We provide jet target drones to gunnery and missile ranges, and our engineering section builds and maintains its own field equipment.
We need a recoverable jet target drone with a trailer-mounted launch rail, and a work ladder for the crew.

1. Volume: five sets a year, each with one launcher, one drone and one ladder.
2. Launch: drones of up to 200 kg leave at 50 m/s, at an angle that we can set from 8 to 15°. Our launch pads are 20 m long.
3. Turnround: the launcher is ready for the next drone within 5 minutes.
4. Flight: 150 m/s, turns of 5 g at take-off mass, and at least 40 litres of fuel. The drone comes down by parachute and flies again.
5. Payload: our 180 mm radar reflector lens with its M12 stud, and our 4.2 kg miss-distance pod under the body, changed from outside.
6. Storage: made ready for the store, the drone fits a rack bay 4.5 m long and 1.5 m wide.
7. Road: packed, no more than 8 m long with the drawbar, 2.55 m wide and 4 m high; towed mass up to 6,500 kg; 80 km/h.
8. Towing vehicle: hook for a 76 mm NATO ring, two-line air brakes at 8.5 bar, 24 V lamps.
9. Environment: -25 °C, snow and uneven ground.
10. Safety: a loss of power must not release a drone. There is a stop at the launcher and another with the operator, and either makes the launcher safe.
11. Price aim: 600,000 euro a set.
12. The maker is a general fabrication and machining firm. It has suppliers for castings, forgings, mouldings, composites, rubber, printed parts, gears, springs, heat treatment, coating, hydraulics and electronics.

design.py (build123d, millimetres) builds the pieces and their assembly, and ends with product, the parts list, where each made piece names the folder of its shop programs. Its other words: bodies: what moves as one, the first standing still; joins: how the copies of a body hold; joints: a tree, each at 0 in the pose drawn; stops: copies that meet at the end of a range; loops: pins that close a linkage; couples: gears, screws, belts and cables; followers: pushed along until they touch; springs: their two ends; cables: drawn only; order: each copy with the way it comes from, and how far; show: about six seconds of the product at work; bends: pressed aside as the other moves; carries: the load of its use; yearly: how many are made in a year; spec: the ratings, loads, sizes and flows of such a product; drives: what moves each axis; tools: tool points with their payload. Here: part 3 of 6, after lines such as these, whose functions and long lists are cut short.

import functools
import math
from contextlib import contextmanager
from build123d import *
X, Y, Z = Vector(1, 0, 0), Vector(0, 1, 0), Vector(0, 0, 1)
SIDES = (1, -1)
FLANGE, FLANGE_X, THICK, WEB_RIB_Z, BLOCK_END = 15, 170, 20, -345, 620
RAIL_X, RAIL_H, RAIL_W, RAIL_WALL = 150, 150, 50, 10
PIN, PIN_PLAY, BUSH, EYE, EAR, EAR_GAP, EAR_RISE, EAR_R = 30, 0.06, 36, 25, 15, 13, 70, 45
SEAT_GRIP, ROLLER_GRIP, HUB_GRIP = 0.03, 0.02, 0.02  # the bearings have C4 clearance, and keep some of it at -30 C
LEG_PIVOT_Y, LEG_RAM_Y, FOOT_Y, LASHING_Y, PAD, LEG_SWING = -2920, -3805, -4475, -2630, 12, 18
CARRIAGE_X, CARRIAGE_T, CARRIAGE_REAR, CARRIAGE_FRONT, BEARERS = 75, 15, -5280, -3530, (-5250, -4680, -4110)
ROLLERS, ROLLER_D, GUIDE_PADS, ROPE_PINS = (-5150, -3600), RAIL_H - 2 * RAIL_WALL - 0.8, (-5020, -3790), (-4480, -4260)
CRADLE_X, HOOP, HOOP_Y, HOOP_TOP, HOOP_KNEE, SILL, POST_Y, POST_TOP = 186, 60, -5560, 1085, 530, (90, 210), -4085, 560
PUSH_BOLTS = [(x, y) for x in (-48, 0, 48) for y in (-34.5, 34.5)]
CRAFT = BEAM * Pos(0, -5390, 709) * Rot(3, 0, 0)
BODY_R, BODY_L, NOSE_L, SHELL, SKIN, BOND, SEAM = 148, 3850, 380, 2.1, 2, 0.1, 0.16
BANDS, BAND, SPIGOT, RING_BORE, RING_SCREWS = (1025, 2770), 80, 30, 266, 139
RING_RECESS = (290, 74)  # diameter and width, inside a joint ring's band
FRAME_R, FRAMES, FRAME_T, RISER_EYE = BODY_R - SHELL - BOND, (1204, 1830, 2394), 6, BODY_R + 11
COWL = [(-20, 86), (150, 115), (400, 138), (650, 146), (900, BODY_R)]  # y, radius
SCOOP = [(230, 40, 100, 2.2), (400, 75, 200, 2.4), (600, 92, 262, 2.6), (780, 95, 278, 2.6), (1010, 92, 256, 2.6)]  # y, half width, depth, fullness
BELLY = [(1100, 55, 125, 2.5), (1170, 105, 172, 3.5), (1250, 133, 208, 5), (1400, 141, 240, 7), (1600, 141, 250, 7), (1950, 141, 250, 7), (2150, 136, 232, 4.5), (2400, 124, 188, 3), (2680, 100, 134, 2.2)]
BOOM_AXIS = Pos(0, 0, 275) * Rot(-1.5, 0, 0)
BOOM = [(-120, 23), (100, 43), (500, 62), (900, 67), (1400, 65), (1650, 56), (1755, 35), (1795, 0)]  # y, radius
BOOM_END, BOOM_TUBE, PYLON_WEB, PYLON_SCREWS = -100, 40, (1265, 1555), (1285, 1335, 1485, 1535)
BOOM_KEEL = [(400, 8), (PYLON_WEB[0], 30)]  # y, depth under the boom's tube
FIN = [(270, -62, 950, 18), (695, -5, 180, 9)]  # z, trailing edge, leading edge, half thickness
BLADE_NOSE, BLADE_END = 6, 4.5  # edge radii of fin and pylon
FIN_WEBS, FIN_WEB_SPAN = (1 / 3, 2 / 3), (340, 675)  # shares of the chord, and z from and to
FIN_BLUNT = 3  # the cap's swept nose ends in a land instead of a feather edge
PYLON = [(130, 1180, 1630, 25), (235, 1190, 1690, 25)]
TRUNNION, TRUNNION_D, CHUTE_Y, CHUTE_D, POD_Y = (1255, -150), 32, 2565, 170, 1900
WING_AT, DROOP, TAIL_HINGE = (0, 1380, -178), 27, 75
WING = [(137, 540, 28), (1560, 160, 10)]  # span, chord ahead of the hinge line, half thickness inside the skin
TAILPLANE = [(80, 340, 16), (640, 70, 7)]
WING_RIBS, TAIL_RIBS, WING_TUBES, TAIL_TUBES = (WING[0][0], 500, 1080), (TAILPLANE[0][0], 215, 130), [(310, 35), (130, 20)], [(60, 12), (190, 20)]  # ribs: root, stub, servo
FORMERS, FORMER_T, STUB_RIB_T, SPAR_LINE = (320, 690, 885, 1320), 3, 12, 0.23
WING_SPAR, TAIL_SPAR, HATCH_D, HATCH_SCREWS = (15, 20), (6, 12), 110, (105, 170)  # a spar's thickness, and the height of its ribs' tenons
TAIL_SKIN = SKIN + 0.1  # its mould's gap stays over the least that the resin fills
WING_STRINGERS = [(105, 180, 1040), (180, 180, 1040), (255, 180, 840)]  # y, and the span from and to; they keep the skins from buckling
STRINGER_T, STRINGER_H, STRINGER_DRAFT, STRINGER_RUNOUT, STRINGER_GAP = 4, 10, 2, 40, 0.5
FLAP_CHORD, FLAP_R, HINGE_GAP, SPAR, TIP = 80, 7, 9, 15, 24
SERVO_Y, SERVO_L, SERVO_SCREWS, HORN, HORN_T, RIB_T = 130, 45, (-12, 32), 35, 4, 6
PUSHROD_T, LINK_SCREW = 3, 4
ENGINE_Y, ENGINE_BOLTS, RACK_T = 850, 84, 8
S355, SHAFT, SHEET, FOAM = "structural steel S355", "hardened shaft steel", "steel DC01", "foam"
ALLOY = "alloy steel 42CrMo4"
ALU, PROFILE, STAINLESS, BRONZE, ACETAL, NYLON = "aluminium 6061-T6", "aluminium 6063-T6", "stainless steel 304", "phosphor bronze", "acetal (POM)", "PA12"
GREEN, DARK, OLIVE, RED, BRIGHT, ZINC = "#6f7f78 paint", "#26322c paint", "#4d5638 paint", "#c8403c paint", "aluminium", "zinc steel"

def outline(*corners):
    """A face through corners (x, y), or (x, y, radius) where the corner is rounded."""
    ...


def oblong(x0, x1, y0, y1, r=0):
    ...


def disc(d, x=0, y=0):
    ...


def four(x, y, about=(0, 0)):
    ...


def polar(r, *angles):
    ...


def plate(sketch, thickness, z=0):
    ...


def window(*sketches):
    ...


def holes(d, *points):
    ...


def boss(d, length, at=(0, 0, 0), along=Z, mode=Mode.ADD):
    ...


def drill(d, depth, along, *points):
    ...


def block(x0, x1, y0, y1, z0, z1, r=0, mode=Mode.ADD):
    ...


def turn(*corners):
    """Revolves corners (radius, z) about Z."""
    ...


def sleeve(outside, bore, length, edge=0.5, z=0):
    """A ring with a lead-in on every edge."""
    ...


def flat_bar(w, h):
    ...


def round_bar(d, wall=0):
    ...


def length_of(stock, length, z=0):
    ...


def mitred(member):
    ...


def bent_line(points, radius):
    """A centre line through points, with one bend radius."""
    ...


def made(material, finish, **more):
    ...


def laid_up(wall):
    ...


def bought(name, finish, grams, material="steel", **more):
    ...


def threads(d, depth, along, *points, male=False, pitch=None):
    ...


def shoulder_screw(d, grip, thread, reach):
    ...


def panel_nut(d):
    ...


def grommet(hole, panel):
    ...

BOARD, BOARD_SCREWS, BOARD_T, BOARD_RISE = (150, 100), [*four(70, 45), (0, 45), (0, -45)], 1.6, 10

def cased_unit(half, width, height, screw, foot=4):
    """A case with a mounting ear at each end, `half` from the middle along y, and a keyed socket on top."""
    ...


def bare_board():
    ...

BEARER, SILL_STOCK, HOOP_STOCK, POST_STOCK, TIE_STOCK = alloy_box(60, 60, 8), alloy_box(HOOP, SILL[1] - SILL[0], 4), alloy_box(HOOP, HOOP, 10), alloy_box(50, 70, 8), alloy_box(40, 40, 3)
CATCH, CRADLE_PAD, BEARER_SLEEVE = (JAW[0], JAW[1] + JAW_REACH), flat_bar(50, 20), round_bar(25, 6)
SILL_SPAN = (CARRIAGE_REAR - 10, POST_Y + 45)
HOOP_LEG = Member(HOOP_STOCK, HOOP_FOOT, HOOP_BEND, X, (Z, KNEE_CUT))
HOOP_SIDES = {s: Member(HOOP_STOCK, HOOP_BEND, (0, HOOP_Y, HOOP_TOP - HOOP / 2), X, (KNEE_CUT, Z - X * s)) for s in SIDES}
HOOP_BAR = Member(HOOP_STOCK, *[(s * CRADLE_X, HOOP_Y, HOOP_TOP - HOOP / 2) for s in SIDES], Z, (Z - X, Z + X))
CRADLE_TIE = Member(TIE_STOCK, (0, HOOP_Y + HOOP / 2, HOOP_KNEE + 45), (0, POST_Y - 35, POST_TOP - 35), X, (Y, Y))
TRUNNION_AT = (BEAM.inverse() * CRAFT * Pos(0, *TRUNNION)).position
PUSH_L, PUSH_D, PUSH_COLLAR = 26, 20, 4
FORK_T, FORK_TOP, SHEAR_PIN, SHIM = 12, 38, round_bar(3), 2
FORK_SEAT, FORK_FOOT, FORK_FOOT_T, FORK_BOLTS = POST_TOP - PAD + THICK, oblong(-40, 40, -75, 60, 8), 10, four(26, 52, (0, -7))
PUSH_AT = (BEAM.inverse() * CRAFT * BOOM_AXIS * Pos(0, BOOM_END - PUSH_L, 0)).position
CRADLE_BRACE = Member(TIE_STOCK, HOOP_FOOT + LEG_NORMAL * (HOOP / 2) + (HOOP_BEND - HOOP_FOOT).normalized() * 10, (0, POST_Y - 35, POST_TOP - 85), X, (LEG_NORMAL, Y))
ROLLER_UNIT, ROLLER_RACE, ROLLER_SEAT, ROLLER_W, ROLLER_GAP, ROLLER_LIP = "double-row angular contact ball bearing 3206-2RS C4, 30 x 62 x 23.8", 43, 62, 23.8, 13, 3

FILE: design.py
@made("aluminium 7075-T6", BRIGHT)
def make_roller():
    """The bearing is pressed in up to the lip."""
    r, seat, top = ROLLER_D / 2, (ROLLER_SEAT - ROLLER_GRIP) / 2, ROLLER_W + ROLLER_LIP
    with BuildPart() as p:
        turn((seat + 1, 0), (r - 1, 0), (r, 1), (r, top - 1), (r - 1, top), (ROLLER_SEAT / 2 - ROLLER_LIP, top), (ROLLER_SEAT / 2 - ROLLER_LIP, ROLLER_W), (seat, ROLLER_W), (seat, 1))
    return p.part


@made(S355, ZINC)
def make_roller_spacer():
    with BuildPart() as p:
        sleeve(ROLLER_RACE - 1, PIN + 0.1, ROLLER_GAP)
    return p.part


PAD_H, PAD_T = RAIL_H - 2 * RAIL_WALL - 3, RAIL_X - RAIL_WALL - CARRIAGE_X - CARRIAGE_T - 0.8
PAD_SCREWS, PAD_SEAT, PAD_LEAD = [(0, 35), (0, -35)], 38, 3


@made(ACETAL, "white plastic")
def make_guide_pad():
    with BuildPart() as p:
        plate(oblong(-30, 30, -PAD_H / 2, PAD_H / 2, 10), PAD_T)
        chamfer(p.edges().group_by(Axis.Z)[-1], PAD_LEAD)  # leads it over the rails' joints
        holes(9, *PAD_SCREWS)
        drill(15, 20, Z, *[(x, y, PAD_SEAT) for x, y in PAD_SCREWS])
    return p.part


@made(ALU, BRIGHT)
def make_cradle_pad():
    with BuildPart() as p:
        length_of(CRADLE_PAD, 60, -30)
        drill(12, 20, Y, (0, -10, 0))
    return p.part


@made(ALU, BRIGHT)
def make_cradle_sill():
    with BuildPart() as p:
        length_of(SILL_STOCK, SILL_SPAN[1] - SILL_SPAN[0])
    return p.part


@made(ALU, BRIGHT)
def make_cradle_transom():
    with BuildPart() as p:
        length_of(SILL_STOCK, 2 * CRADLE_X - HOOP)
    return p.part


@made(ALU, BRIGHT)
def make_hoop_leg():
    with BuildPart() as p:
        mitred(HOOP_LEG)
    return p.part


@made(ALU, BRIGHT)
def make_right_hoop_side():
    with BuildPart() as p:
        mitred(HOOP_SIDES[1])
    return p.part


@made(ALU, BRIGHT)
def make_left_hoop_side():
    with BuildPart() as p:
        mitred(HOOP_SIDES[-1])
    return p.part


@made(ALU, BRIGHT)
def make_hoop_gusset():
    with BuildPart() as p:
        plate(outline((-35, -105, 8), (80, -105, 8), (165, 50, 8), (-80, 50, 8), (-35, 5, 8)), 5)
    return p.part


@made(ALU, BRIGHT)
def make_hoop_bar():
    with BuildPart() as p:
        mitred(HOOP_BAR)
    return p.part


@made(ALU, BRIGHT)
def make_cradle_post():
    with BuildPart() as p:
        length_of(POST_STOCK, POST_TOP - PAD - SILL[1])
    return p.part


@made(ALU, BRIGHT)
def make_post_cap():
    with BuildPart() as p:
        plate(FORK_FOOT, THICK)
        holes(10, *FORK_BOLTS)
    return p.part


@made(S355, DARK)
def make_fork_foot():
    with BuildPart() as p:
        plate(FORK_FOOT, FORK_FOOT_T)
        holes(11, *FORK_BOLTS)
    return p.part


@made(ALU, BRIGHT)
def make_cradle_tie():
    with BuildPart() as p:
        mitred(CRADLE_TIE)
    return p.part


@made(ALU, BRIGHT)
def make_cradle_brace():
    with BuildPart() as p:
        mitred(CRADLE_BRACE)
    return p.part


@made(S355, DARK)
def make_launch_fork():
    """Open to the front: it pushes the trunnion with up to 15 kN, and lets it go when the carriage brakes."""
    r, y, z = TRUNNION_D / 2 + 0.1, POST_Y - TRUNNION_AT.Y, FORK_SEAT + FORK_FOOT_T - TRUNNION_AT.Z
    with BuildPart() as p:
        plate(outline((y - 70, z), (y + 50, z), (y + 50, z + 5), (y, z + 12, 30), (32, -r - 3), (22, -r), (-TRUNNION_D / 2, -r, 16), (-TRUNNION_D / 2, r + 0.5, 16), (22, r + 0.5), (32, r + 3), (32, FORK_TOP, 6), (-50, FORK_TOP, 30), (-50, -25, 30)), FORK_T)
        drill(SHEAR_PIN["d"] + 0.2, FORK_TOP, -Y, (0, FORK_TOP, FORK_T / 2))
    return p.part


@made("brass C360", "brass")
def make_shear_pin():
    """The pair holds three times the jet's thrust, and shears when the carriage brakes."""
    with BuildPart() as p:
        length_of(SHEAR_PIN, 65)
    return p.part


@made(STAINLESS, "stainless steel")
def make_push_shim():
    """Fitted on assembly, so that the socket and the forks push together."""
    with BuildPart() as p:
        plate(disc(PUSH_D), SHIM)
    return p.part


PUSH_DROP, PUSH_THREAD, PUSH_SOCKET = 68, 24, (0, PUSH_AT.Y - HOOP_Y - SHIM - 0.22, PUSH_AT.Z + 0.25 - HOOP_TOP + HOOP)


@made(ALU, DARK)
def make_push_block():
    """Clamped under the hoop; its socket takes the pin at the boom's end."""
    with BuildPart() as p:
        plate(oblong(-60, 60, -48, 48, 10), PUSH_DROP, -PUSH_DROP)
        drill(8, PUSH_THREAD, -Z, *[(x, y, 0) for x, y in PUSH_BOLTS])
        drill(PUSH_D + 0.5, 60, Y, PUSH_SOCKET)
    return p.part


@made(ALU, DARK)
def make_push_strap():
    with BuildPart() as p:
        plate(oblong(-60, 60, -48, 48, 10), 12)
        holes(9, *PUSH_BOLTS)
    return p.part


# ======== Aircraft: shapes ========

def grown(sections, wall, axis):
    """Sections of a loft (lists of points in planes across `axis`), moved in their planes so that the surface moves by `wall`."""
    out = []
    for i, row in enumerate(sections):
        before, after, moved = sections[max(i - 1, 0)], sections[min(i + 1, len(sections) - 1)], []
        for j, point in enumerate(row):
            along = row[min(j + 1, len(row) - 1)] - row[max(j - 1, 0)]
            flat, normal = along.cross(axis).normalized(), along.cross(after[j] - before[j]).normalized()
            moved.append(point + flat * (wall / abs(flat.dot(normal))))
        out.append(moved)
    return out


def shut(points):
    return Wire([Edge.make_spline(points, parameters=list(range(len(points)))), Edge.make_line(points[-1], points[0])])


def faired(rows, count):
    """Rows at even steps, on curves that pass through the given ones and never overshoot them."""
    rates = [[(v - u) / (b[0] - a[0]) for u, v in zip(a, b)] for a, b in zip(rows, rows[1:])]
    slopes = [rates[0], *([2 * p * q / (p + q) if p * q > 0 else 0 for p, q in zip(a, b)] for a, b in zip(rates, rates[1:])), rates[-1]]
    for i in range(count):
        y = rows[0][0] + (rows[-1][0] - rows[0][0]) * i / (count - 1)
        k = max(j for j in range(len(rows) - 1) if rows[j][0] <= y)
        h = rows[k + 1][0] - rows[k][0]
        t = (y - rows[k][0]) / h
        yield [(1 + 2 * t) * (1 - t) ** 2 * a + t * (1 - t) ** 2 * h * p + t * t * (3 - 2 * t) * b + t * t * (t - 1) * h * q for a, b, p, q in zip(rows[k], rows[k + 1], slopes[k], slopes[k + 1])]


def keel(rows, wall, count):
    """The belly or the intake scoop, less `wall`. Like every half shell it is drawn with its crown toward +z."""
    sections = []
    for y, half, depth, n in faired(rows, count):
        spots = [(c, s, (abs(c) ** n + abs(s) ** n) ** (-1 / n)) for c, s in polar(1, *range(180, -1, -6))]
        sections.append([Vector(c * r * (half - 0.03 * depth * s * r), y, (depth - 10) * s * r + 10) for c, s, r in spots])
    return Solid.make_loft([shut(row) for row in grown(sections, -wall, Y)])


def spindle(rows, wall, barrel=None):
    """A body of revolution about y through rows (y, radius), less `wall`; it ends in a nose, or runs on straight to `barrel`."""
    line = Edge.make_spline([Vector(r, y) for y, r in rows], [Vector(rows[1][1] - rows[0][1], rows[1][0] - rows[0][0]).normalized(), Y if barrel else -X])
    marks = [k / 40 if barrel else math.sin(k * math.pi / 80) for k in range(41)]
    points = [line @ u + Z.cross(line % u) * wall for u in marks]
    ends = [points[-1], *([Vector(points[-1].X, barrel + wall), Vector(0, barrel + wall)] if barrel else []), Vector(0, points[0].Y), points[0]]
    face = Face(Wire([Edge.make_spline(points, [line % 0, line % 1]), *[Edge.make_line(a, b) for a, b in zip(ends, ends[1:])]]))
    return Solid.revolve(Rot(0, 90, 0) * face, 360, Axis.Y)

BODY_SPAN = (BANDS[0] + BAND / 2 + BOND, BANDS[1] - BAND / 2 - BOND)
COWL_SPAN, NOSE_SPAN = (0, BANDS[0] - BAND / 2 - BOND), (BANDS[1] + BAND / 2 + BOND, BODY_L + 1)
RIM_SCREWS = (BANDS[0] - (BAND + SPIGOT) / 2, BANDS[1] + (BAND + SPIGOT) / 2)


@functools.cache
def body_form(wall, belly):
    barrel = Solid.make_cylinder(BODY_R - wall, BODY_SPAN[1] - BODY_SPAN[0] + 50, Plane((0, BODY_SPAN[0] - 25, 0), x_dir=-Z, z_dir=Y))
    if not belly:
        return barrel
    both = barrel + keel(BELLY, wall, 16)
    return both.fillet(25 + wall, both.edges().sort_by(SortBy.LENGTH)[-1:])


@functools.cache
def cowl_form(wall, scoop):
    cone = spindle(COWL, wall, BANDS[0])
    return cone + keel(SCOOP, wall, 12) if scoop else cone


@functools.cache
def nose_form(wall):
    r, start, shoulder = BODY_R - wall, NOSE_SPAN[0] - 25, BODY_L - NOSE_L
    arc = [Vector(BODY_R * c, shoulder + NOSE_L * s) - Vector(c / BODY_R, s / NOSE_L).normalized() * wall for c, s in polar(1, *range(0, 91, 5))]
    ends = [arc[-1], Vector(0, start), Vector(r, start), arc[0]]
    face = Face(Wire([Edge.make_spline(arc, [Y, -X]), *[Edge.make_line(a, b) for a, b in zip(ends, ends[1:])]]))
    return Solid.revolve(Rot(0, 90, 0) * face, 360, Axis.Y)


def between(rows, at):
    (a, b), t = rows, (at - rows[0][0]) / (rows[1][0] - rows[0][0])
    return [u + (v - u) * t for u, v in zip(a, b)]


def blade(rows, wall, z0, z1):
    """The fin or the pylon from z0 to z1, less `wall`."""
    stretch, wires = math.hypot(1, (rows[1][2] - rows[0][2]) / (rows[1][0] - rows[0][0])), []
    for z, tail, lead, half in (between(rows, z0), between(rows, z1)):
        nose, end, front, back = BLADE_NOSE - wall, BLADE_END - wall, lead - BLADE_NOSE * stretch, tail + BLADE_END
        edges = [Edge.make_spline([Vector(nose * c, front + nose * stretch * s, z) for c, s in polar(1, *range(0, 181, 15))]), Edge.make_three_point_arc((end, back, z), (0, back - end, z), (-end, back, z))]
        edges += [Edge.make_three_point_arc((s * nose, front, z), (s * (half - wall), (front + back) / 2, z), (s * end, back, z)) for s in SIDES]
        wires.append(Wire(edges))
    return Solid.make_loft(wires, ruled=True)


@functools.cache
def boom_form(wall):
    """Boom, fin and pylon in one, less `wall`."""
    return BOOM_AXIS * Rot(0, 90, 0) * spindle(BOOM, wall) + blade(FIN, wall, FIN[0][0], FIN[1][0] + 15) + blade(PYLON, wall, PYLON[0][0], PYLON[1][0])


def foil_points(rows, x):
    """The inside of the skins at span x, from the lower rear edge round the nose to the upper."""
    _, chord, half = between(rows, x)
    edge = FLAP_R - SKIN
    marks = [1.02 * math.copysign(abs(k / 20) ** 1.5, k) for k in range(-20, 21)]
    return [Vector(x, chord - (chord - HINGE_GAP) * t * t, (half - 0.58 * edge) * 2.6 * t * (1 - t * t) + edge * t) for t in marks]


def foil_wires(rows, grow, x0, x1):
    return [Wire([Edge.make_spline(row), Edge.make_line(row[-1], row[0])]) for row in grown([foil_points(rows, x0), foil_points(rows, x1)], grow, X)]


def foil(rows, grow, x0, x1):
    return Solid.make_loft(foil_wires(rows, grow, x0, x1), ruled=True)


def half_shell(form, span):
    add(form(0))
    add(form(SHELL), mode=Mode.SUBTRACT)
    block(-200, 200, *span, SEAM / 2, 400, mode=Mode.INTERSECT)


def radial_holes(d, y, start, depth, *angles):
    for c, s in polar(1, *angles):
        drill(d, depth, Vector(-c, 0, -s), (start * c, y, start * s))


# ======== Aircraft: shells ========

FILLER_Y, SWITCH_Y, AERIAL_Y, LEAD_Y = 2200, 2440, 2675, 1240
PYLON_SLOT = oblong(-THICK / 2 - 1, THICK / 2 + 1, PYLON_WEB[0] - 5, PYLON_WEB[1] + 5, 5)
UPPER_HOLES = [(LEAD_Y, 16), (FILLER_Y, 44), (SWITCH_Y, 16.5), (CHUTE_Y, CHUTE_D + 2), (AERIAL_Y, 9)]
RISER_SLOT, PITOT_ANGLE = oblong(-30, 30, FRAMES[1] - 1, FRAMES[1] + THICK + 1, 5), 150
TAIL_FRAMES = {1: BOOM_AXIS * Pos(0, TAIL_HINGE, 0) * Rot(0, DROOP, 0), -1: BOOM_AXIS * Pos(0, TAIL_HINGE, 0) * Rot(0, 180 - DROOP, 0)}
WING_LEAD, TAIL_LEAD = 200, 88  # where the servo leads pass the ribs
BOOM_HOLES = [*[(y, d + 1) for y, d in TAIL_TUBES], (TAIL_LEAD, 9)]


@laid_up(SHELL)
def make_upper_body_shell():
    with BuildPart() as p:
        half_shell(lambda wall: body_form(wall, False), BODY_SPAN)
        for y, d in UPPER_HOLES:
            drill(d, 60, -Z, (0, y, BODY_R + 1))
        window(PYLON_SLOT, RISER_SLOT)
        radial_holes(9, AERIAL_Y, BODY_R + 1, 8, PITOT_ANGLE)
    return p.part


BELLY_HOLES = [(TRUNNION[0], -TRUNNION[1], TRUNNION_D + 2), (WING_AT[1] + WING_LEAD, -WING_AT[2], 12), *[(WING_AT[1] + y, -WING_AT[2], d + 2) for y, d in WING_TUBES]]
BELLY_Z, POD_BOLTS, POD_FLANGE = BELLY[4][2], four(34, 38, (0, -28)), oblong(-44, 44, -78, 26, 10)
POD_HOLES = [(0, 0, 21), *[(x, y, 6.6) for x, y in POD_BOLTS]]


@laid_up(SHELL)
def make_lower_body_shell():
    with BuildPart() as p:
        half_shell(lambda wall: body_form(wall, True), BODY_SPAN)
        for y, z, d in BELLY_HOLES:
            drill(d, 2 * BODY_R, X, (-BODY_R, y, z))
        for x, y, d in POD_HOLES:
            drill(d, 20, -Z, (x, POD_Y + y, BELLY_Z + 5))
        radial_holes(9, AERIAL_Y, BODY_R + 1, 8, 90)
    return p.part


@laid_up(SHELL)
def make_nose_shell():
    with BuildPart() as p:
        half_shell(nose_form, NOSE_SPAN)
        radial_holes(5.5, RIM_SCREWS[1], BODY_R + 1, 8, 45, 135)
    return p.part


def cowl(scoop):
    with BuildPart() as p:
        half_shell(lambda wall: cowl_form(wall, scoop), COWL_SPAN)
        radial_holes(5.5, RIM_SCREWS[0], BODY_R + 1, 8, 45, 135)
    return p.part


@laid_up(SHELL)
def make_upper_cowl():
    return cowl(False)


@laid_up(SHELL)
def make_intake_cowl():
    return cowl(True)


def fin_web(share):
    """A drafted blade of glass tape, laid up with the shell; bonded to that of the other half, it is a spar of the fin."""
    rise = FIN[0][3]
    (y0, z0), (y1, z1) = [(tail + share * (lead - tail), z) for z, tail, lead, _ in (between(FIN, z) for z in FIN_WEB_SPAN)]
    halves = ((0, STRINGER_T / 2), (rise, STRINGER_T / 2 + rise * math.tan(math.radians(STRINGER_DRAFT))))
    halves = [(x, half * math.hypot(y1 - y0, z1 - z0) / (z1 - z0)) for x, half in halves]
    return Solid.make_loft([Wire.make_polygon([(x, y0 - u, z0), (x, y0 + u, z0), (x, y1 + u, z1), (x, y1 - u, z1)]) for x, u in halves], ruled=True)


def boom_shell():
    add(boom_form(0))
    add(boom_form(SHELL) - [fin_web(share) for share in FIN_WEBS], mode=Mode.SUBTRACT)
    block(SEAM / 2, 100, BOOM_END, 1900, BODY_R + BOND, FIN[1][0], mode=Mode.INTERSECT)


@functools.cache
def boom_half():
    with BuildPart() as p:
        boom_shell()
        for y, d in BOOM_HOLES:
            drill(d, 60, Plane(TAIL_FRAMES[1]).x_dir, (TAIL_FRAMES[1] * Pos(20, y, 0)).position)
    return p.part


@laid_up(SHELL)
def make_right_boom_shell():
    return boom_half()


@laid_up(SHELL)
def make_left_boom_shell():
    half = boom_half()
    with BuildPart() as p:
        mirror(half, Plane.YZ)
    return p.part


@made(NYLON, RED)
def make_fin_cap():
    top = FIN[1][0] + BOND
    with BuildPart() as p:
        add(blade(FIN, 0, top, top + 10))
        extrude(blade(FIN, SHELL + 0.3, top - 1, top).faces().sort_by(Axis.Z)[-1], 15, dir=-Z)  # tongue
        split(bisect_by=Plane((0, FIN[1][2] - FIN_BLUNT, 0), z_dir=Y), keep=Keep.BOTTOM)
    return p.part


# ======== Aircraft: frame, engine and equipment

LONGERON, BACKBONE, LONGERON_X, BACKBONE_Z = flat_bar(20, 20), flat_bar(60, 20), 134, 131
FRAME_SPAN = (BANDS[0] + BAND / 2 + SPIGOT, BANDS[1] - BAND / 2 - SPIGOT)
BULKHEAD_T, BULKHEAD_SCREWS, TANK_SCREWS, HARNESS = 10, polar(RING_SCREWS, 0, 90, 180, 270), polar(122, 45, 135), polar(130, -25, -155)
BULKHEAD_PORTS, PORT_HOLE, HARNESS_HOLE = [(-55, -85), (55, -85)], 30, 18
CHUTE_POST, CHUTE_SCREWS, CHUTE_FACE = round_bar(25, 7), [(16, 95), (16, -95)], 80
FIREWALL_Y, RACK_Y = BANDS[0] - BAND / 2 - SPIGOT, BANDS[1] + BAND / 2 + SPIGOT + BULKHEAD_T


@made(ALU, BRIGHT)
def make_joint_ring():
    """Its band shows between the shells, which lie on its two spigots."""
    a, b, bore = BAND / 2, BAND / 2 + SPIGOT, RING_BORE / 2
    floor, half = [size / 2 for size in RING_RECESS]
    with BuildPart() as p:
        turn((bore, -b), (FRAME_R - 1, -b), (FRAME_R, 1 - b), (FRAME_R, -a), (BODY_R, -a), (BODY_R, a), (FRAME_R, a), (FRAME_R, b - 1), (FRAME_R - 1, b), (bore, b),
             (bore, half), (floor, half), (floor, -half), (bore, -half))
        drill(5, 14, -Z, *[(x, y, b) for x, y in BULKHEAD_SCREWS])
        for c, s in polar(1, 45, 135, 225, 315):
            drill(5, 16, Vector(-c, -s, 0), (FRAME_R * c, FRAME_R * s, (a + b) / 2))
    return p.part


def frame_ring(thickness):
    plate(disc(2 * FRAME_R), thickness)
    window(disc(228), *[oblong(s * 144 - 20, s * 144 + 20, -10.1, 10.1) for s in SIDES])
    holes(HARNESS_HOLE, *HARNESS)


@made(ALU, BRIGHT)
def make_ring_frame():
    with BuildPart() as p:
        frame_ring(FRAME_T)
        window(oblong(-30.1, 30.1, BACKBONE_Z - 10, 160))
        holes(5, *TANK_SCREWS)
    return p.part


@made(ALU, BRIGHT)
def make_main_frame():
    """The parachute's riser hangs in its lug, which leads an opening shock of 10 kN into backbone, longerons and keel plates."""
    with BuildPart() as p:
        frame_ring(THICK)
        plate(outline((-27, BACKBONE_Z), (27, BACKBONE_Z), (17, RISER_EYE + 18, 18), (-17, RISER_EYE + 18, 18)), THICK)
        holes(16, (0, RISER_EYE))
    return p.part


@bought("cable grommet 18 x 12 for a wall of 6", "black rubber", 2, "rubber NBR")
def make_frame_grommet():
    return grommet(HARNESS_HOLE, FRAME_T)


@bought("cable sleeve 18 x 12 x 20", "black rubber", 4, "rubber NBR")
def make_main_grommet():
    return grommet(HARNESS_HOLE, THICK)


@bought("cable grommet 30 x 24 for a wall of 10", "black rubber", 5, "rubber NBR")
def make_bulkhead_grommet():
    return grommet(PORT_HOLE, BULKHEAD_T)


@made(ALU, BRIGHT)
def make_longeron():
    with BuildPart() as p:
        length_of(LONGERON, FRAME_SPAN[1] - FRAME_SPAN[0], FRAME_SPAN[0])
    return p.part


@made(ALU, BRIGHT)
def make_backbone():
    with BuildPart() as p:
        length_of(BACKBONE, FRAMES[1] - FRAME_SPAN[0], FRAME_SPAN[0])
        drill(11, 20, Y, *[(0, -10, y) for y in PYLON_SCREWS])
        drill(16, 20, Y, (0, -10, LEAD_Y))
    return p.part


KEEL_X, STRINGER_Z, TANK_STOP_T = 84, -97, 8


@made(ALU, BRIGHT)
def make_keel_stringer():
    """Carries the keel plate's push on into the rear joint ring."""
    with BuildPart() as p:
        length_of(LONGERON, FRAMES[0] - FRAME_SPAN[0], FRAME_SPAN[0])
    return p.part


@made(ALU, BRIGHT)
def make_tank_stop():
    """The fuel's weight lies on it during the launch."""
    with BuildPart() as p:
        plate(disc(RING_BORE - 0.3), TANK_STOP_T)
        holes(90, (0, 0))
        holes(26, *HARNESS)
    return p.part


@made(ALU, BRIGHT)
def make_keel_plate():
    """It takes the launch push and the wing's lift into the frames."""
    rear = FRAMES[0] + FRAME_T
    with BuildPart() as p:
        plate(outline((rear, -82), (rear, -145), (1236, -180, 15), (1480, -208, 40), (FRAMES[1], -208, 20), (FRAMES[1], -82)), FRAME_T)
        holes(TRUNNION_D + 0.2, TRUNNION)
        holes(16, (WING_AT[1] + WING_LEAD, WING_AT[2]))
        for y, d in WING_TUBES:
            holes(d + 0.2, (WING_AT[1] + y, WING_AT[2]))
    return p.part


TRUNNION_STOCK, MAIN_BAR, DRAG_TUBE, BOOM_STOCK = round_bar(TRUNNION_D), round_bar(WING_TUBES[0][1]), round_bar(WING_TUBES[1][1], 2), round_bar(BOOM_TUBE, 8)
(TAIL_TUBE, TAIL_BAR), TAIL_HUB, TAIL_HUB_L, TAIL_HUB_WAY = [round_bar(d) for _, d in TAIL_TUBES], 96, 40, 33
TUBE_REACH, ROOT_RIB_T, WING_SCREW_SEAT, PLUG_L = WING_RIBS[1] + 20, 20, 23, 35
WING_SCREW_X = WING_RIBS[0] + ROOT_RIB_T / 2


@made(ALLOY, ZINC)
def make_trunnion():
    with BuildPart() as p:
        length_of(TRUNNION_STOCK, 2 * CRADLE_X + 50, -CRADLE_X - 25)
        drill(SHEAR_PIN["d"] + 0.2, TRUNNION_D, X, *[(-TRUNNION_D / 2, 0, s * CRADLE_X) for s in SIDES])
    return p.part


@made(ALLOY, ZINC)
def make_main_spar():
    with BuildPart() as p:
        length_of(MAIN_BAR, 2 * TUBE_REACH, -TUBE_REACH)
        drill(6, 15, -Y, *[(0, MAIN_BAR["d"] / 2, s * WING_SCREW_X) for s in SIDES])
    return p.part


@made("aluminium 7075-T6", BRIGHT)
def make_drag_spar():
    with BuildPart() as p:
        length_of(DRAG_TUBE, 2 * TUBE_REACH, -TUBE_REACH)
    return p.part


def bulkhead():
    plate(disc(2 * FRAME_R - 1), BULKHEAD_T)
    holes(5.5, *BULKHEAD_SCREWS)
    holes(PORT_HOLE, *BULKHEAD_PORTS)


@made(ALU, BRIGHT)
def make_firewall():
    with BuildPart() as p:
        bulkhead()
        holes(8, *four(ENGINE_BOLTS, ENGINE_BOLTS))
        holes(5, (0, 55), (0, -55))
    return p.part


@made(ALU, BRIGHT)
def make_nose_bulkhead():
    with BuildPart() as p:
        bulkhead()
        holes(80, (-70, 20), (70, 20))
        holes(11, *CHUTE_SCREWS)
    return p.part


@made(ALU, BRIGHT)
def make_chute_post():
    with BuildPart() as p:
        length_of(CHUTE_POST, RACK_Y - BULKHEAD_T - CHUTE_Y - CHUTE_FACE)
    return p.part


RACK_L = 600
RACK_EDGE = Plane((470, 73, RACK_T / 2), z_dir=(1, 10, 0))  # on its sloping top, for the satellite aerial
RACK_UNITS = {"Flight battery": (1, 150, 110), "Autopilot": (-1, 140, 80), "Radio": (-1, 345, 70), "Transponder": (-1, 510, 60)}  # side, y, half distance of the screws
RACK_HEIGHTS, RACK_BOARD = dict(zip(RACK_UNITS, (75, 55, 40, 35))), 380


@made(ALU, BRIGHT)
def make_equipment_rack():
    with BuildPart() as p:
        plate(outline((0, -120), (RACK_L, -60), (RACK_L, 60), (0, 120)), RACK_T)
        holes(5, *[(y + s * half, 0) for _, y, half in RACK_UNITS.values() for s in SIDES])
        holes(3, *[(RACK_BOARD + x, y) for x, y in BOARD_SCREWS])
        drill(5, 12, -RACK_EDGE.z_dir, RACK_EDGE.origin)
    return p.part


@made("FR4", "green plastic")
def make_power_board():
    return bare_board()


@made(ALU, BRIGHT)
def make_lens_plate():
    with BuildPart() as p:
        plate(disc(150), PAD)
        holes(12, (35, 0))
    return p.part


@bought("Luneberg radar reflector lens, 180 mm, with M12 stud", "white plastic", 1900, "PS", threads=threads(12, 12, -Z, (35, 0, 0), male=True))
def make_radar_lens():
    with BuildPart() as p:
        with Locations((0, 0, 95)):
            Sphere(90)
        boss(110, 40)
        boss(12, 12, (35, 0, 0), -Z)
    return p.part


@bought("NiMH flight battery 24 V 9 Ah with 20 A fuse", "black plastic", 3800, "ABS")
def make_flight_battery():
    return cased_unit(RACK_UNITS["Flight battery"][2], 130, RACK_HEIGHTS["Flight battery"], 5)


@bought("autopilot with satellite and inertial navigation, 24 V 8 W", "grey paint", 900, "aluminium")
def make_autopilot():
    return cased_unit(RACK_UNITS["Autopilot"][2], 110, RACK_HEIGHTS["Autopilot"], 5)


@bought("command and telemetry radio, 24 V 20 W", "grey paint", 700, "aluminium")
def make_radio():
    return cased_unit(RACK_UNITS["Radio"][2], 90, RACK_HEIGHTS["Radio"], 5)


@bought("air traffic transponder, 24 V 12 W", "grey paint", 450, "aluminium")
def make_transponder():
    return cased_unit(RACK_UNITS["Transponder"][2], 70, RACK_HEIGHTS["Transponder"], 5)


@bought("fuel pump with shut-off valve, 24 V 70 W", "grey paint", 800, "aluminium")
def make_fuel_pump():
    return cased_unit(55, 55, 55, 5)


TANK_SPAN, TANK_R = (FRAME_SPAN[0], FRAMES[2] + FRAME_T), 113.5


@bought("fuel bladder 48 l in its liner, with filler and end plate", "black plastic", 4500, "PA6", threads=threads(40, 12, Y, (0, -TANK_R, FILLER_Y), pitch=1.5))
def make_fuel_tank():
    with BuildPart() as p:
        turn((0, TANK_SPAN[0]), (TANK_R, TANK_SPAN[0], 40), (TANK_R, TANK_SPAN[1]), (0, TANK_SPAN[1]))
        plate(disc(2 * TANK_R + 8), 4, TANK_SPAN[1])
        for x, z in TANK_SCREWS:
            plate(disc(20, x, -z), 4, TANK_SPAN[1])
            drill(5.5, 4, Z, (x, -z, TANK_SPAN[1]))
        drill(40, 14, Y, (0, -TANK_R, FILLER_Y))
    return p.part


@bought("stub aerial with M8 stud", "white plastic", 40, "brass", threads=threads(8, 14, -Z, (0, 0, 0), male=True))
def make_aerial():
    with BuildPart() as p:
        turn((0, -14), (4, -14), (4, 0), (9, 0), (5, 25), (2, 30), (2, 55), (0, 55))
    return p.part


@bought("satellite navigation aerial with M5 stud", "white plastic", 40, "PA6", threads=threads(5, 8, -Z, (0, 0, 0), male=True))
def make_satellite_aerial():
    with BuildPart() as p:
        turn((0, -8), (2.5, -8), (2.5, 0), (20, 0), (20, 14, 8), (0, 14))
    return p.part


@bought("pitot-static probe with M8 stud and twin hose tail", BRIGHT, 60, "aluminium", threads=threads(8, 14, -Z, (0, 0, 0), male=True))
def make_pitot_probe():
    with BuildPart() as p:
        sweep(disc(8), bent_line([(0, 0, 0), (0, 0, 55), (0, 140, 55)], 20))
        turn((0, -14), (4, -14), (4, 0), (9, 0), (6, 12), (0, 12))
    return p.part


@bought("sealed four-pole plug and socket, keyed, 30 V 4 A", "black plastic", 12, "PA6")
def make_wing_plug():
    with BuildPart() as p:
        turn((0, 0), (4.95, 0), (4.95, ROOT_RIB_T), (7, ROOT_RIB_T), (7, PLUG_L), (0, PLUG_L))
    return p.part


@bought("flush master key switch 24 V 20 A", BRIGHT, 45, "aluminium", threads=threads(16, 22, -Z, (0, 0, 0), male=True, pitch=1))
def make_master_switch():
    with BuildPart() as p:
        turn((0, -22), (8, -22), (8, 0), (11, 0), (10, 2), (0, 2))
        block(-4, 4, -1, 1, -4, 2, mode=Mode.SUBTRACT)
    return p.part


@bought("panel nut M16 x 1", "brass", 7, "brass", threads=threads(16, 6, Z, (0, 0, 0), pitch=1))
def make_switch_nut():
    return panel_nut(16)


@bought("flush filler neck with vented cap", BRIGHT, 90, "aluminium", threads=threads(40, 12, -Z, (0, 0, TANK_R), male=True, pitch=1.5))
def make_filler_cap():
    with BuildPart() as p:
        boss(40, BODY_R - TANK_R + 12, (0, 0, TANK_R - 12))
        block(-14, 14, -2, 2, BODY_R - 3, BODY_R, mode=Mode.SUBTRACT)
    return p.part


@bought("recovery parachute with riser, in a spring-ejection canister; 24 V latch with a cell and watchdog of its own", RED, 6500, "PA6", threads=threads(10, 20, -Y, *[(x, CHUTE_FACE, z) for x, z in CHUTE_SCREWS]))
def make_parachute():
    with BuildPart() as p:
        boss(CHUTE_D, 280, (0, 0, -115))
        block(-100, 100, CHUTE_FACE, 100, -120, 125, mode=Mode.SUBTRACT)
        boss(2 * BODY_R, 400, (0, -200, 0), Y, Mode.INTERSECT)
        drill(10, 20, -Y, *[(x, CHUTE_FACE, z) for x, z in CHUTE_SCREWS])
    return p.part


@made(ALU, BRIGHT)
def make_pod_plate():
    """Bonded in the belly, so that the pod is changed from outside."""
    with BuildPart() as p:
        plate(POD_FLANGE, 8)
        holes(21, (0, 0))
        holes(6, *POD_BOLTS)
    return p.part


@bought("miss-distance sensor pod 24 V 6 W, flanged, with plug", "#23262c paint", 4200, "aluminium")
def make_sensor_pod():
    with BuildPart() as p:
        revolve(Pos(0, 0, -122) * outline((0, -50), (85, -50, 60), (85, 380, 80), (0, 380)), Axis((0, 0, -122), Y))
        extrude(Plane.YZ * outline((-75, 0), (-30, -90), (60, -60), (24, 0)), 20, both=True)
        boss(20, 26)
        plate(POD_FLANGE, 5, -5)
        drill(6.6, 5, -Z, *[(x, y, 0) for x, y in POD_BOLTS])
    return p.part


ENGINE_UNIT, ENGINE_L, NOZZLE_D = "turbojet 1 kN with starter motor, bearings and controller, 24 V", 480, 128


@bought(ENGINE_UNIT, "stainless steel", 9500, threads=[t for s in SIDES for t in threads(5, 8, X * -s, (s * NOZZLE_D / 2, 0, 15 - ENGINE_L))])
def make_engine():
    r = NOZZLE_D / 2
    with BuildPart() as p:
        turn((56, -ENGINE_L), (r, -ENGINE_L), (r, 40 - ENGINE_L), (102, -360, 30), (102, -10), (70, 10), (66, 30), (74, 45), (68, 45), (56, 25))
        plate(oblong(-ENGINE_BOLTS - 11, ENGINE_BOLTS + 11, -ENGINE_BOLTS - 11, ENGINE_BOLTS + 11, 11) - disc(130), 6, -6)
        block(-58, 58, -3, 3, -300, -60)  # vanes that carry the bearing tunnel
        boss(44, 260, (0, 0, -310))
        holes(20.06, (0, 0))
        holes(9, *four(ENGINE_BOLTS, ENGINE_BOLTS))
        for s in SIDES:
            drill(5, 9, X * -s, (s * r, 0, 15 - ENGINE_L))
    return p.part


@bought(ENGINE_UNIT, "steel", 2200)
def make_engine_rotor():
    with BuildPart() as p:
        turn((0, -400), (30, -345), (30, -310.1), (10, -310.1), (10, -49.9), (40, -49.9), (14, 5), (0, 20))
        for z in (-28, -330):
            with Locations((0, 0, z)), PolarLocations(36, 9):
                Box(36, 2, 30, rotation=(30, 0, 0))
    return p.part


SPACER_STOCK, SPACER_L = round_bar(18, 4.5), FIREWALL_Y - BULKHEAD_T - ENGINE_Y
TAILPIPE, SHIELD, TURBINE_SHIELD = (NOZZLE_D + 2.1, 1, ENGINE_Y - ENGINE_L + 35), (156, 1, 350), (224, 1, 300)  # outside, wall, length
SHIELD_Y, SHIELD_RING_T = 335, 2  # the shields hang on one ring, where the cowl stands 17 clear of it


@made(STAINLESS, "stainless steel")
def make_engine_spacer():
    with BuildPart() as p:
        length_of(SPACER_STOCK, SPACER_L)
    return p.part


@made(STAINLESS, "blackened steel")
def make_tailpipe():
    with BuildPart() as p:
        length_of(round_bar(*TAILPIPE[:2]), TAILPIPE[2])
        drill(5.5, 200, X, (-100, 0, TAILPIPE[2] - 15))
    return p.part


@made(STAINLESS, "blackened steel")
def make_heat_shield():
    with BuildPart() as p:
        length_of(round_bar(*SHIELD[:2]), SHIELD[2])
    return p.part


@made(STAINLESS, "blackened steel")
def make_turbine_shield():
    with BuildPart() as p:
        length_of(round_bar(*TURBINE_SHIELD[:2]), TURBINE_SHIELD[2])
        drill(14, 300, X, (-150, 0, ENGINE_Y - ENGINE_L + 15 - SHIELD_Y - SHIELD_RING_T))  # for the tailpipe's screws
    return p.part


@made(STAINLESS, "blackened steel")
def make_shield_ring():
    """The jet draws cooling air through its holes."""
    with BuildPart() as p:
        plate(disc(TURBINE_SHIELD[0] + 4), SHIELD_RING_T)
        window(disc(TAILPIPE[0] + 0.2))
        holes(7, *polar(71.2, *range(0, 360, 10)))
    return p.part


def boom_level(y):
    """Height of the boom's axis over the body's, at y."""
    axis = Plane(BOOM_AXIS)
    return axis.origin.Z + y * axis.y_dir.Z / axis.y_dir.Y


BOOM_FRAME = BOOM_AXIS * Rot(-90, 0, 0)  # z runs forward along the boom, y downward


def tail_sockets(d, z):
    for c, s in polar(1, DROOP, 180 - DROOP):
        drill(d + 0.1, 50, Vector(c, s), (8 * c, 8 * s, z))


@made(ALU, BRIGHT)
def make_boom_tube():
    with BuildPart() as p:
        length_of(BOOM_STOCK, PYLON_WEB[1] + 20 - BOOM_END - PUSH_COLLAR, BOOM_END + PUSH_COLLAR)
        tail_sockets(TAIL_TUBE["d"], TAIL_HINGE + TAIL_TUBES[0][0])
    return p.part


@made(ALU, BRIGHT)
def make_tail_hub():
    """Carries one tailplane's bending through to the other."""
    with BuildPart() as p:
        sleeve(TAIL_HUB, BOOM_TUBE + 0.3, TAIL_HUB_L, 1, -TAIL_HUB_L / 2)
        tail_sockets(TAIL_BAR["d"], 0)
        holes(18, (0, TAIL_HUB_WAY))
    return p.part


@made(ALU, BRIGHT)
def make_pylon_web():
    """Carries the boom's share of the push down into the backbone. Its keel is stitched on under the tube, and bears the tail's bending with it."""
    foot = BACKBONE_Z + 10
    tip, root = [(y, boom_level(y) - BOOM_TUBE / 2 - depth) for y, depth in BOOM_KEEL]
    with BuildPart() as p:
        plate(outline(*[(y, foot) for y in PYLON_WEB], *[(y, boom_level(y) - BOOM_TUBE / 2) for y in (PYLON_WEB[1], tip[0])], tip, (*root, 12)), THICK)
        drill(10, 26, Y, *[(y, foot, THICK / 2) for y in PYLON_SCREWS])
    return p.part


@made(ALU, BRIGHT)
def make_push_pin():
    r, plug = PUSH_D / 2, BOOM_TUBE / 2 - BOOM_STOCK["wall"] - 0.1
    with BuildPart() as p:
        turn((0, -PUSH_L), (r - 2, -PUSH_L), (r, 2 - PUSH_L), (r, 0), (BOOM_TUBE / 2, 0), (BOOM_TUBE / 2, PUSH_COLLAR), (plug, PUSH_COLLAR), (plug, 33), (plug - 1, 34), (0, 34))
    return p.part


# ======== Aircraft: wings and tailplanes; x along the span, y forward from the hinge line ========

REAR_SPAR = flat_bar(SPAR, 2 * (FLAP_R - SKIN))


def horn_x(rib):
    return rib + RIB_T + SERVO_L + 1


def stringer_crest(y, x0, x1):
    """Rows (span, height over the chord plane) along a stringer's free edge, which runs out into the skin at both ends."""
    depths = ((x0, -SKIN / 2), (x0 + STRINGER_RUNOUT, STRINGER_H), (x1 - STRINGER_RUNOUT, STRINGER_H), (x1, -SKIN / 2))
    return [(x, foil_half(WING, x, y) - depth) for x, depth in depths]


def stringer(y, x0, x1, side):
    """A drafted blade of glass tape, laid up with the wing's skin."""
    crest, rise = STRINGER_T / 2, 2 * STRINGER_H
    foot = crest + rise * math.tan(math.radians(STRINGER_DRAFT))
    corners = ((-crest, 0), (crest, 0), (foot, rise), (-foot, rise))
    return Solid.make_loft([Wire.make_polygon([(x, y + u, side * (z + v)) for u, v in corners]) for x, z in stringer_crest(y, x0, x1)], ruled=True)


def skin(rows, side, *ports, wall=SKIN, stringers=()):
    """The skin on one side of the chord plane; ports are (x, y, diameter)."""
    x0, x1 = rows[0][0], rows[1][0]
    with BuildPart() as room:
        add(foil(rows, 0, x0 - 10, x1 + 10))
        for line in stringers:
            add(stringer(*line, side), mode=Mode.SUBTRACT)
    with BuildPart() as p:
        add(foil(rows, wall, x0 - 5, x1 + 5))
        add(room.part, mode=Mode.SUBTRACT)
        block(x0 + BOND, x1 - BOND, HINGE_GAP + BOND, 700, *sorted((side * SEAM / 2, side * 60)), mode=Mode.INTERSECT)
        for x, y, d in ports:
            holes(d, (x, y))
    return p.part


WING_SCREW_PORT = (WING_SCREW_X, WING_TUBES[0][0], 12)
WING_HATCH, TAIL_HATCH = [(ribs[-1] + 22, SERVO_Y + 8, HATCH_D) for ribs in (WING_RIBS, TAIL_RIBS)]


@laid_up(SKIN)
def make_right_upper_wing_skin():
    return skin(WING, 1, WING_SCREW_PORT, stringers=WING_STRINGERS)


@laid_up(SKIN)
def make_right_lower_wing_skin():
    return skin(WING, -1, WING_HATCH, stringers=WING_STRINGERS)


@laid_up(SKIN)
def make_left_upper_wing_skin():
    return skin(WING, -1, WING_SCREW_PORT, stringers=WING_STRINGERS)


@laid_up(SKIN)
def make_left_lower_wing_skin():
    return skin(WING, 1, WING_HATCH, stringers=WING_STRINGERS)


@laid_up(TAIL_SKIN)
def make_right_upper_tail_skin():
    return skin(TAILPLANE, 1, wall=TAIL_SKIN)


@laid_up(TAIL_SKIN)
def make_right_lower_tail_skin():
    return skin(TAILPLANE, -1, TAIL_HATCH, wall=TAIL_SKIN)


@laid_up(TAIL_SKIN)
def make_left_upper_tail_skin():
    return skin(TAILPLANE, -1, wall=TAIL_SKIN)


@laid_up(TAIL_SKIN)
def make_left_lower_tail_skin():
    return skin(TAILPLANE, 1, TAIL_HATCH, wall=TAIL_SKIN)


def foil_half(rows, x, y):
    """Half the room between the skins at (x, y)."""
    _, chord, half = between(rows, x)
    edge, t = FLAP_R - SKIN, math.sqrt((chord - y) / (chord - HINGE_GAP))
    return (half - 0.58 * edge) * 2.6 * t * (1 - t * t) + edge * t


def hatch_seats(rows, x, side):
    """Where the heads of a hatch's screws bear, over the servo's rib."""
    return [Vector(x + RIB_T / 2, y, side * round(foil_half(rows, x, y) + SKIN + 0.6, 1)) for y in HATCH_SCREWS]


def hatch(rows, x, port, side):
    """The servo is changed through it."""
    with BuildPart() as p:
        add(foil(rows, SKIN, x - 45, x + 85))
        add(foil(rows, -BOND, x - 50, x + 90), mode=Mode.SUBTRACT)
        boss(HATCH_D - 0.6, 60, (*port[:2], 0), Z * side, Mode.INTERSECT)
        for seat in hatch_seats(rows, x, side):
            boss(8, 1.8, seat, Z * -side)
            holes(3.4, (seat.X, seat.Y))
        holes(30, (horn_x(x) + HORN_T / 2, SERVO_Y))
    return p.part


@made(NYLON, RED)
def make_right_wing_hatch():
    return hatch(WING, WING_RIBS[-1], WING_HATCH, -1)


@made(NYLON, RED)
def make_left_wing_hatch():
    return hatch(WING, WING_RIBS[-1], WING_HATCH, 1)


@made(NYLON, RED)
def make_right_tail_hatch():
    return hatch(TAILPLANE, TAIL_RIBS[-1], TAIL_HATCH, -1)


@made(NYLON, RED)
def make_left_tail_hatch():
    return hatch(TAILPLANE, TAIL_RIBS[-1], TAIL_HATCH, 1)


def spar_plane(rows, thickness):
    """The rear face of a front spar, which runs from root to tip at one share of the chord; the plane's z looks forward."""
    a, b = [Vector(x, chord - SPAR_LINE * (chord - HINGE_GAP)) for x, chord, _ in rows]
    return Plane(a, x_dir=b - a, z_dir=Z.cross(b - a)).offset(-thickness / 2)


def spar_station(plane, x):
    """How far along the spar its rear face reaches the span x."""
    return (x - plane.origin.X) / plane.x_dir.X


def front_spar(rows, spar, *ribs):
    """It tapers with the section; ribs are (span, thickness) of those whose tenons it takes."""
    (thickness, tenon), plane = spar, spar_plane(rows, spar[0])
    skew = thickness * plane.z_dir.X / plane.x_dir.X
    ends = [spar_station(plane, rows[0][0]), spar_station(plane, rows[1][0] - 1) - skew]
    spots = [[plane.from_local_coords((u, 0, z)) for z in (0, thickness)] for u in ends]
    root, tip = [min(foil_half(rows, at.X, at.Y) for at in pair) - BOND for pair in spots]
    with BuildPart() as p:
        plate(outline((ends[0], -root), (ends[1], -tip), (ends[1], tip), (ends[0], root)), thickness)
        window(*[oblong(spar_station(plane, x) - skew - 1, spar_station(plane, x + t) + 1, -tenon / 2 - BOND, tenon / 2 + BOND, 1) for x, t in ribs])
    return p.part


@made("aluminium 7075-T6", BRIGHT)
def make_wing_front_spar():
    """Alone it bears 6 g at 200 kg, with 330 MPa where the main spar ends."""
    return front_spar(WING, WING_SPAR, (WING_RIBS[0], ROOT_RIB_T), (WING_RIBS[1], STUB_RIB_T))


@made("aluminium 7075-T6", BRIGHT)
def make_tail_front_spar():
    return front_spar(TAILPLANE, TAIL_SPAR, (TAIL_RIBS[0], STUB_RIB_T), (TAIL_RIBS[1], STUB_RIB_T))


def rib(rows, spar, x, thickness, tubes, lead, tenon=False):
    """Cut square to the section at its outboard face, from the rear spar to the front one."""
    plane = spar_plane(rows, spar[0])
    end = plane.from_local_coords((spar_station(plane, x + thickness), 0, 0)).Y - BOND
    nose = oblong(end, 700, -50, 50)
    plate(Plane.YZ.offset(x + thickness).to_local_coords(Face(foil_wires(rows, -BOND, x, x + thickness)[1])), thickness)
    window(oblong(-50, HINGE_GAP + SPAR, -50, 50), nose - oblong(0, end + spar[0] + 6, -spar[1] / 2, spar[1] / 2, 2) if tenon else nose)
    for y, d in tubes:
        holes(d + 0.2, (y, 0))
    if lead:
        holes(10, (lead, 0))


def stringer_notches(x, thickness):
    """The stringers of both skins run through the wing's rib at span x."""
    half = max(STRINGER_T + 4 * STRINGER_GAP, thickness) / 2
    for y, x0, x1 in WING_STRINGERS:
        if x0 < x < x1:
            floor = between(stringer_crest(y, x0, x1)[1:3], x + thickness)[1] - STRINGER_GAP
            window(*[oblong(y - half, y + half, *sorted((s * floor, s * 50)), half - STRINGER_T / 2) for s in SIDES])


def servo_holes(rows, x):
    holes(3.4, *[(SERVO_Y + y, 0) for y in SERVO_SCREWS])
    for s in SIDES:  # the hatch's screws, either way up
        drill(3, 11, Y * -s, *[(seat.Y, seat.Z, RIB_T / 2) for seat in hatch_seats(rows, x, s)])


@made(ALU, BRIGHT)
def make_root_rib():
    with BuildPart() as p:
        rib(WING, WING_SPAR, WING_RIBS[0], ROOT_RIB_T, WING_TUBES, WING_LEAD, tenon=True)
        for s in SIDES:  # either way up, so that both wings share it
            drill(6.6, 25, Y * s, (WING_TUBES[0][0], 10 * s, ROOT_RIB_T / 2))
            window(oblong(WING_TUBES[0][0] - 11, WING_TUBES[0][0] + 11, *sorted((WING_SCREW_SEAT * s, 50 * s)), 2))
    return p.part


@made(ALU, BRIGHT)
def make_wing_rib():
    with BuildPart() as p:
        rib(WING, WING_SPAR, WING_RIBS[1], STUB_RIB_T, WING_TUBES, WING_LEAD, tenon=True)
        stringer_notches(WING_RIBS[1], STUB_RIB_T)
    return p.part


@made(ALU, BRIGHT)
def make_aileron_rib():
    with BuildPart() as p:
        rib(WING, WING_SPAR, WING_RIBS[2], RIB_T, [], WING_LEAD)
        servo_holes(WING, WING_RIBS[2])
    return p.part


def former(k):
    """A thin rib that keeps the skins in shape."""
    x = FORMERS[k]
    with BuildPart() as p:
        rib(WING, WING_SPAR, x, FORMER_T, [(y, d + 1) for y, d in WING_TUBES if x < TUBE_REACH], x < WING_RIBS[-1] and WING_LEAD)
        stringer_notches(x, FORMER_T)
    return p.part


@made(ALU, BRIGHT)
def make_first_former():
    return former(0)


@made(ALU, BRIGHT)
def make_second_former():
    return former(1)


@made(ALU, BRIGHT)
def make_third_former():
    return former(2)


@made(ALU, BRIGHT)
def make_fourth_former():
    return former(3)


@made(ALU, BRIGHT)
def make_tail_rib():
    with BuildPart() as p:
        rib(TAILPLANE, TAIL_SPAR, TAIL_RIBS[0], STUB_RIB_T, TAIL_TUBES, TAIL_LEAD, tenon=True)
    return p.part

@made(ALU, BRIGHT)
def make_tail_stub_rib():
    with BuildPart() as p:
        rib(TAILPLANE, TAIL_SPAR, TAIL_RIBS[1], STUB_RIB_T, TAIL_TUBES[1:], None, tenon=True)
    return p.part


@made(ALU, BRIGHT)
def make_elevator_rib():
    with BuildPart() as p:
        rib(TAILPLANE, TAIL_SPAR, TAIL_RIBS[2], RIB_T, TAIL_TUBES, TAIL_LEAD)
        servo_holes(TAILPLANE, TAIL_RIBS[2])
    return p.part


@made(ALU, BRIGHT)
def make_wing_rear_spar():
    with BuildPart() as p:
        length_of(REAR_SPAR, WING[1][0] - WING[0][0])
    return p.part


@made(ALU, BRIGHT)
def make_tail_rear_spar():
    with BuildPart() as p:
        length_of(REAR_SPAR, TAILPLANE[1][0] - TAILPLANE[0][0])
    return p.part


@made("aluminium 7075-T6", BRIGHT)
def make_tail_spar():
    with BuildPart() as p:
        length_of(TAIL_TUBE, TAIL_RIBS[2], 10)
    return p.part


@made("aluminium 7075-T6", BRIGHT)
def make_tail_stub():
    """390 N of lift on a tailplane give it 125 MPa at the hub."""
    with BuildPart() as p:
        length_of(TAIL_BAR, TAIL_RIBS[1] + STUB_RIB_T - BOOM_TUBE / 2, BOOM_TUBE / 2)
    return p.part


@made(NYLON, RED)
def make_tail_fairing():
    """Fills the corner between the round boom and the tailplane's root."""
    with BuildPart() as p:
        add(foil(TAILPLANE, SKIN, 30, TAILPLANE[0][0]))
        add(Pos(0, -TAIL_HINGE, 0) * Rot(0, 90, 0) * spindle(BOOM, -0.02), mode=Mode.SUBTRACT)
        block(0, 100, -50, HINGE_GAP, -30, 30, mode=Mode.SUBTRACT)
        for y, d in [*TAIL_TUBES, (TAIL_LEAD, 9.7)]:
            drill(d + 0.3, 100, X, (0, y, 0))
    return p.part


HINGE_PIN, HINGE_PIN_L, TAIL_EDGE_START = 4, 30, 44


def edge_face(moving):
    """The extruded trailing edge, with a round nose if it moves."""
    r, end = FLAP_R, -FLAP_CHORD
    nose = [(r, -r, r), (r, r, r)] if moving else [(HINGE_GAP, -r), (HINGE_GAP, r)]
    return outline(*nose, (-4, r), (end, 1), (end, -1), (-4, -r))


def trailing_edge(length, moving):
    with BuildPart() as p:
        plate(edge_face(moving) - outline((-6, 4.8, 1), (-54, 1), (-54, -1), (-6, -4.8, 1)), length)
        holes(HINGE_PIN + (0.2 if moving else 0.1), (0, 0))
    return p.part


STREAMER_X, STREAMER_Y = 1070, -62


@made(PROFILE, RED)
def make_wing_trailing_edge():
    with BuildPart() as p:
        add(trailing_edge(horn_x(WING_RIBS[-1]) - 0.5 - WING[0][0], False))
        drill(4, 20, Y, (STREAMER_Y, -10, STREAMER_X - WING[0][0]))
    return p.part


@made(PROFILE, RED)
def make_tail_trailing_edge():
    return trailing_edge(horn_x(TAIL_RIBS[-1]) - 0.5 - TAIL_EDGE_START, False)


@made(PROFILE, RED)
def make_aileron():
    return trailing_edge(WING[1][0] - 0.5 - horn_x(WING_RIBS[-1]) - HORN_T, True)


@made(PROFILE, RED)
def make_elevator():
    return trailing_edge(TAILPLANE[1][0] - 0.5 - horn_x(TAIL_RIBS[-1]) - HORN_T, True)


@made(ALU, RED)
def make_horn():
    with BuildPart() as p:
        plate(outline((5, 6, 4), (-30, 4), (-30, -4), (-5, -HORN - 5, 4), (5, -HORN - 5, 4)), HORN_T)
        holes(HINGE_PIN + 0.1, (0, 0))
        holes(3, (0, -HORN))
    return p.part


@made(STAINLESS, "stainless steel")
def make_pushrod():
    with BuildPart() as p:
        plate(oblong(-5, SERVO_Y + 5, -5, 5, 5), PUSHROD_T)
        holes(LINK_SCREW + 0.05, (0, 0), (SERVO_Y, 0))
    return p.part


@bought("shoulder screw 4 x 3.2, M3", "stainless steel", 1.5, threads=threads(3, HORN_T, -Z, (0, 0, -PUSHROD_T - 0.2), male=True))
def make_link_screw():
    return shoulder_screw(LINK_SCREW, PUSHROD_T + 0.2, 3, HORN_T)


def tip_cap(rows):
    x, chord, _ = rows[1]
    top = [(v.Y, v.Z) for v in grown([foil_points(rows, x - 1), foil_points(rows, x)], SKIN, X)[1] if v.Y > HINGE_GAP]
    sections = []
    for out, long, thick in ((0, 1, 1), (0.6 * TIP, 0.93, 0.9), (TIP, 0.75, 0.5)):
        nose = [Vector(x + out, y * long, z * thick) for y, z in top]
        tail = [nose[-1], Vector(x + out, -FLAP_CHORD, 1), Vector(x + out, -FLAP_CHORD, -1), nose[0]]
        sections.append(Face(Wire([Edge.make_spline(nose), *[Edge.make_line(a, b) for a, b in zip(tail, tail[1:])]])))
    with BuildPart() as p:
        loft(sections)
        drill(HINGE_PIN + 0.1, HINGE_PIN_L / 2, X, (x, 0, 0))
    return p.part


@made(NYLON, RED)
def make_wing_tip():
    return tip_cap(WING)


@made(NYLON, RED)
def make_tail_tip():
    with BuildPart() as p:
        add(tip_cap(TAILPLANE))
        holes(4, (TAILPLANE[1][0] + 10, STREAMER_Y))
    return p.part


SERVO_UNIT = "sealed geared CAN servo 24 V 1.5 A, 3 N m, with position feedback"


@bought(SERVO_UNIT, "black paint", 170, "aluminium", threads=threads(3, 8, Z, *[(y, 0, 0) for y in SERVO_SCREWS]))
def make_servo():
    with BuildPart() as p:
        block(-20, 40, -10, 10, 0, SERVO_L, 3)
        drill(3, 8, Z, *[(y, 0, 0) for y in SERVO_SCREWS])
        drill(8.06, 12, -Z, (0, 0, SERVO_L))
    return p.part


@bought(SERVO_UNIT, BRIGHT, 12, "aluminium", threads=threads(3, HORN_T, Z, (HORN, 0, 0)))
def make_servo_arm():
    with BuildPart() as p:
        plate(outline((-7, -7, 6), (HORN + 5, -4.5, 4), (HORN + 5, 4.5, 4), (-7, 7, 6)), HORN_T)
        boss(8, 13, along=-Z)
        holes(3, (HORN, 0))
    return p.part


def streamer(hang):
    """A wire hook, pushed down into a hole, with its ribbon hanging along `hang` behind the trailing edge."""
    ring = Vector(0, -FLAP_CHORD - STREAMER_Y - 8, 4.3)
    with BuildPart() as p:
        boss(3.9, 14, (0, 0, -8))
        block(-2.5, 2.5, ring.Y - 2, 3, 2.6, 6.5)
        extrude(Plane(ring, x_dir=Y.cross(hang), z_dir=hang) * oblong(-3, 3, -1, 1), 30, dir=hang)
        extrude(Plane(ring + hang.normalized() * 25, x_dir=Y.cross(hang), z_dir=hang) * oblong(-28, 28, -0.5, 0.5), 290, dir=hang)
    return p.part


# Where each streamer is hooked in, and the way that it hangs in the product's frame
STREAMERS = {
    "Right wing streamer": (CRAFT * Pos(WING_AT) * Pos(STREAMER_X, STREAMER_Y, 0), (-0.4, 0, -1)),
    "Left wing streamer": (CRAFT * Pos(WING_AT) * Pos(-STREAMER_X, STREAMER_Y, 0), (0, 0, -1)),
    "Right tail streamer": (CRAFT * TAIL_FRAMES[1] * Pos(TAILPLANE[1][0] + 10, STREAMER_Y, 0), (-0.08, -0.08, -1)),
    "Left tail streamer": (CRAFT * TAIL_FRAMES[-1] * Pos(TAILPLANE[1][0] + 10, STREAMER_Y, 0) * Rot(0, 180, 0), (-0.25, 0, -1)),
}


def hung(name):
    place, way = STREAMERS[name]
    return streamer(Plane(place).to_local_coords(place.position + Vector(way)).normalized())


@bought("remove-before-flight streamer, right wing", "#a02440 plastic", 15, "PVC")
def make_right_wing_streamer():
    return hung("Right wing streamer")


@bought("remove-before-flight streamer, left wing", "#a02440 plastic", 15, "PVC")
def make_left_wing_streamer():
    return hung("Left wing streamer")


@bought("remove-before-flight streamer, right tailplane", "#a02440 plastic", 15, "PVC")
def make_right_tail_streamer():
    return hung("Right tail streamer")


@bought("remove-before-flight streamer, left tailplane", "#d8404c plastic", 15, "PVC")
def make_left_tail_streamer():
    return hung("Left tail streamer")
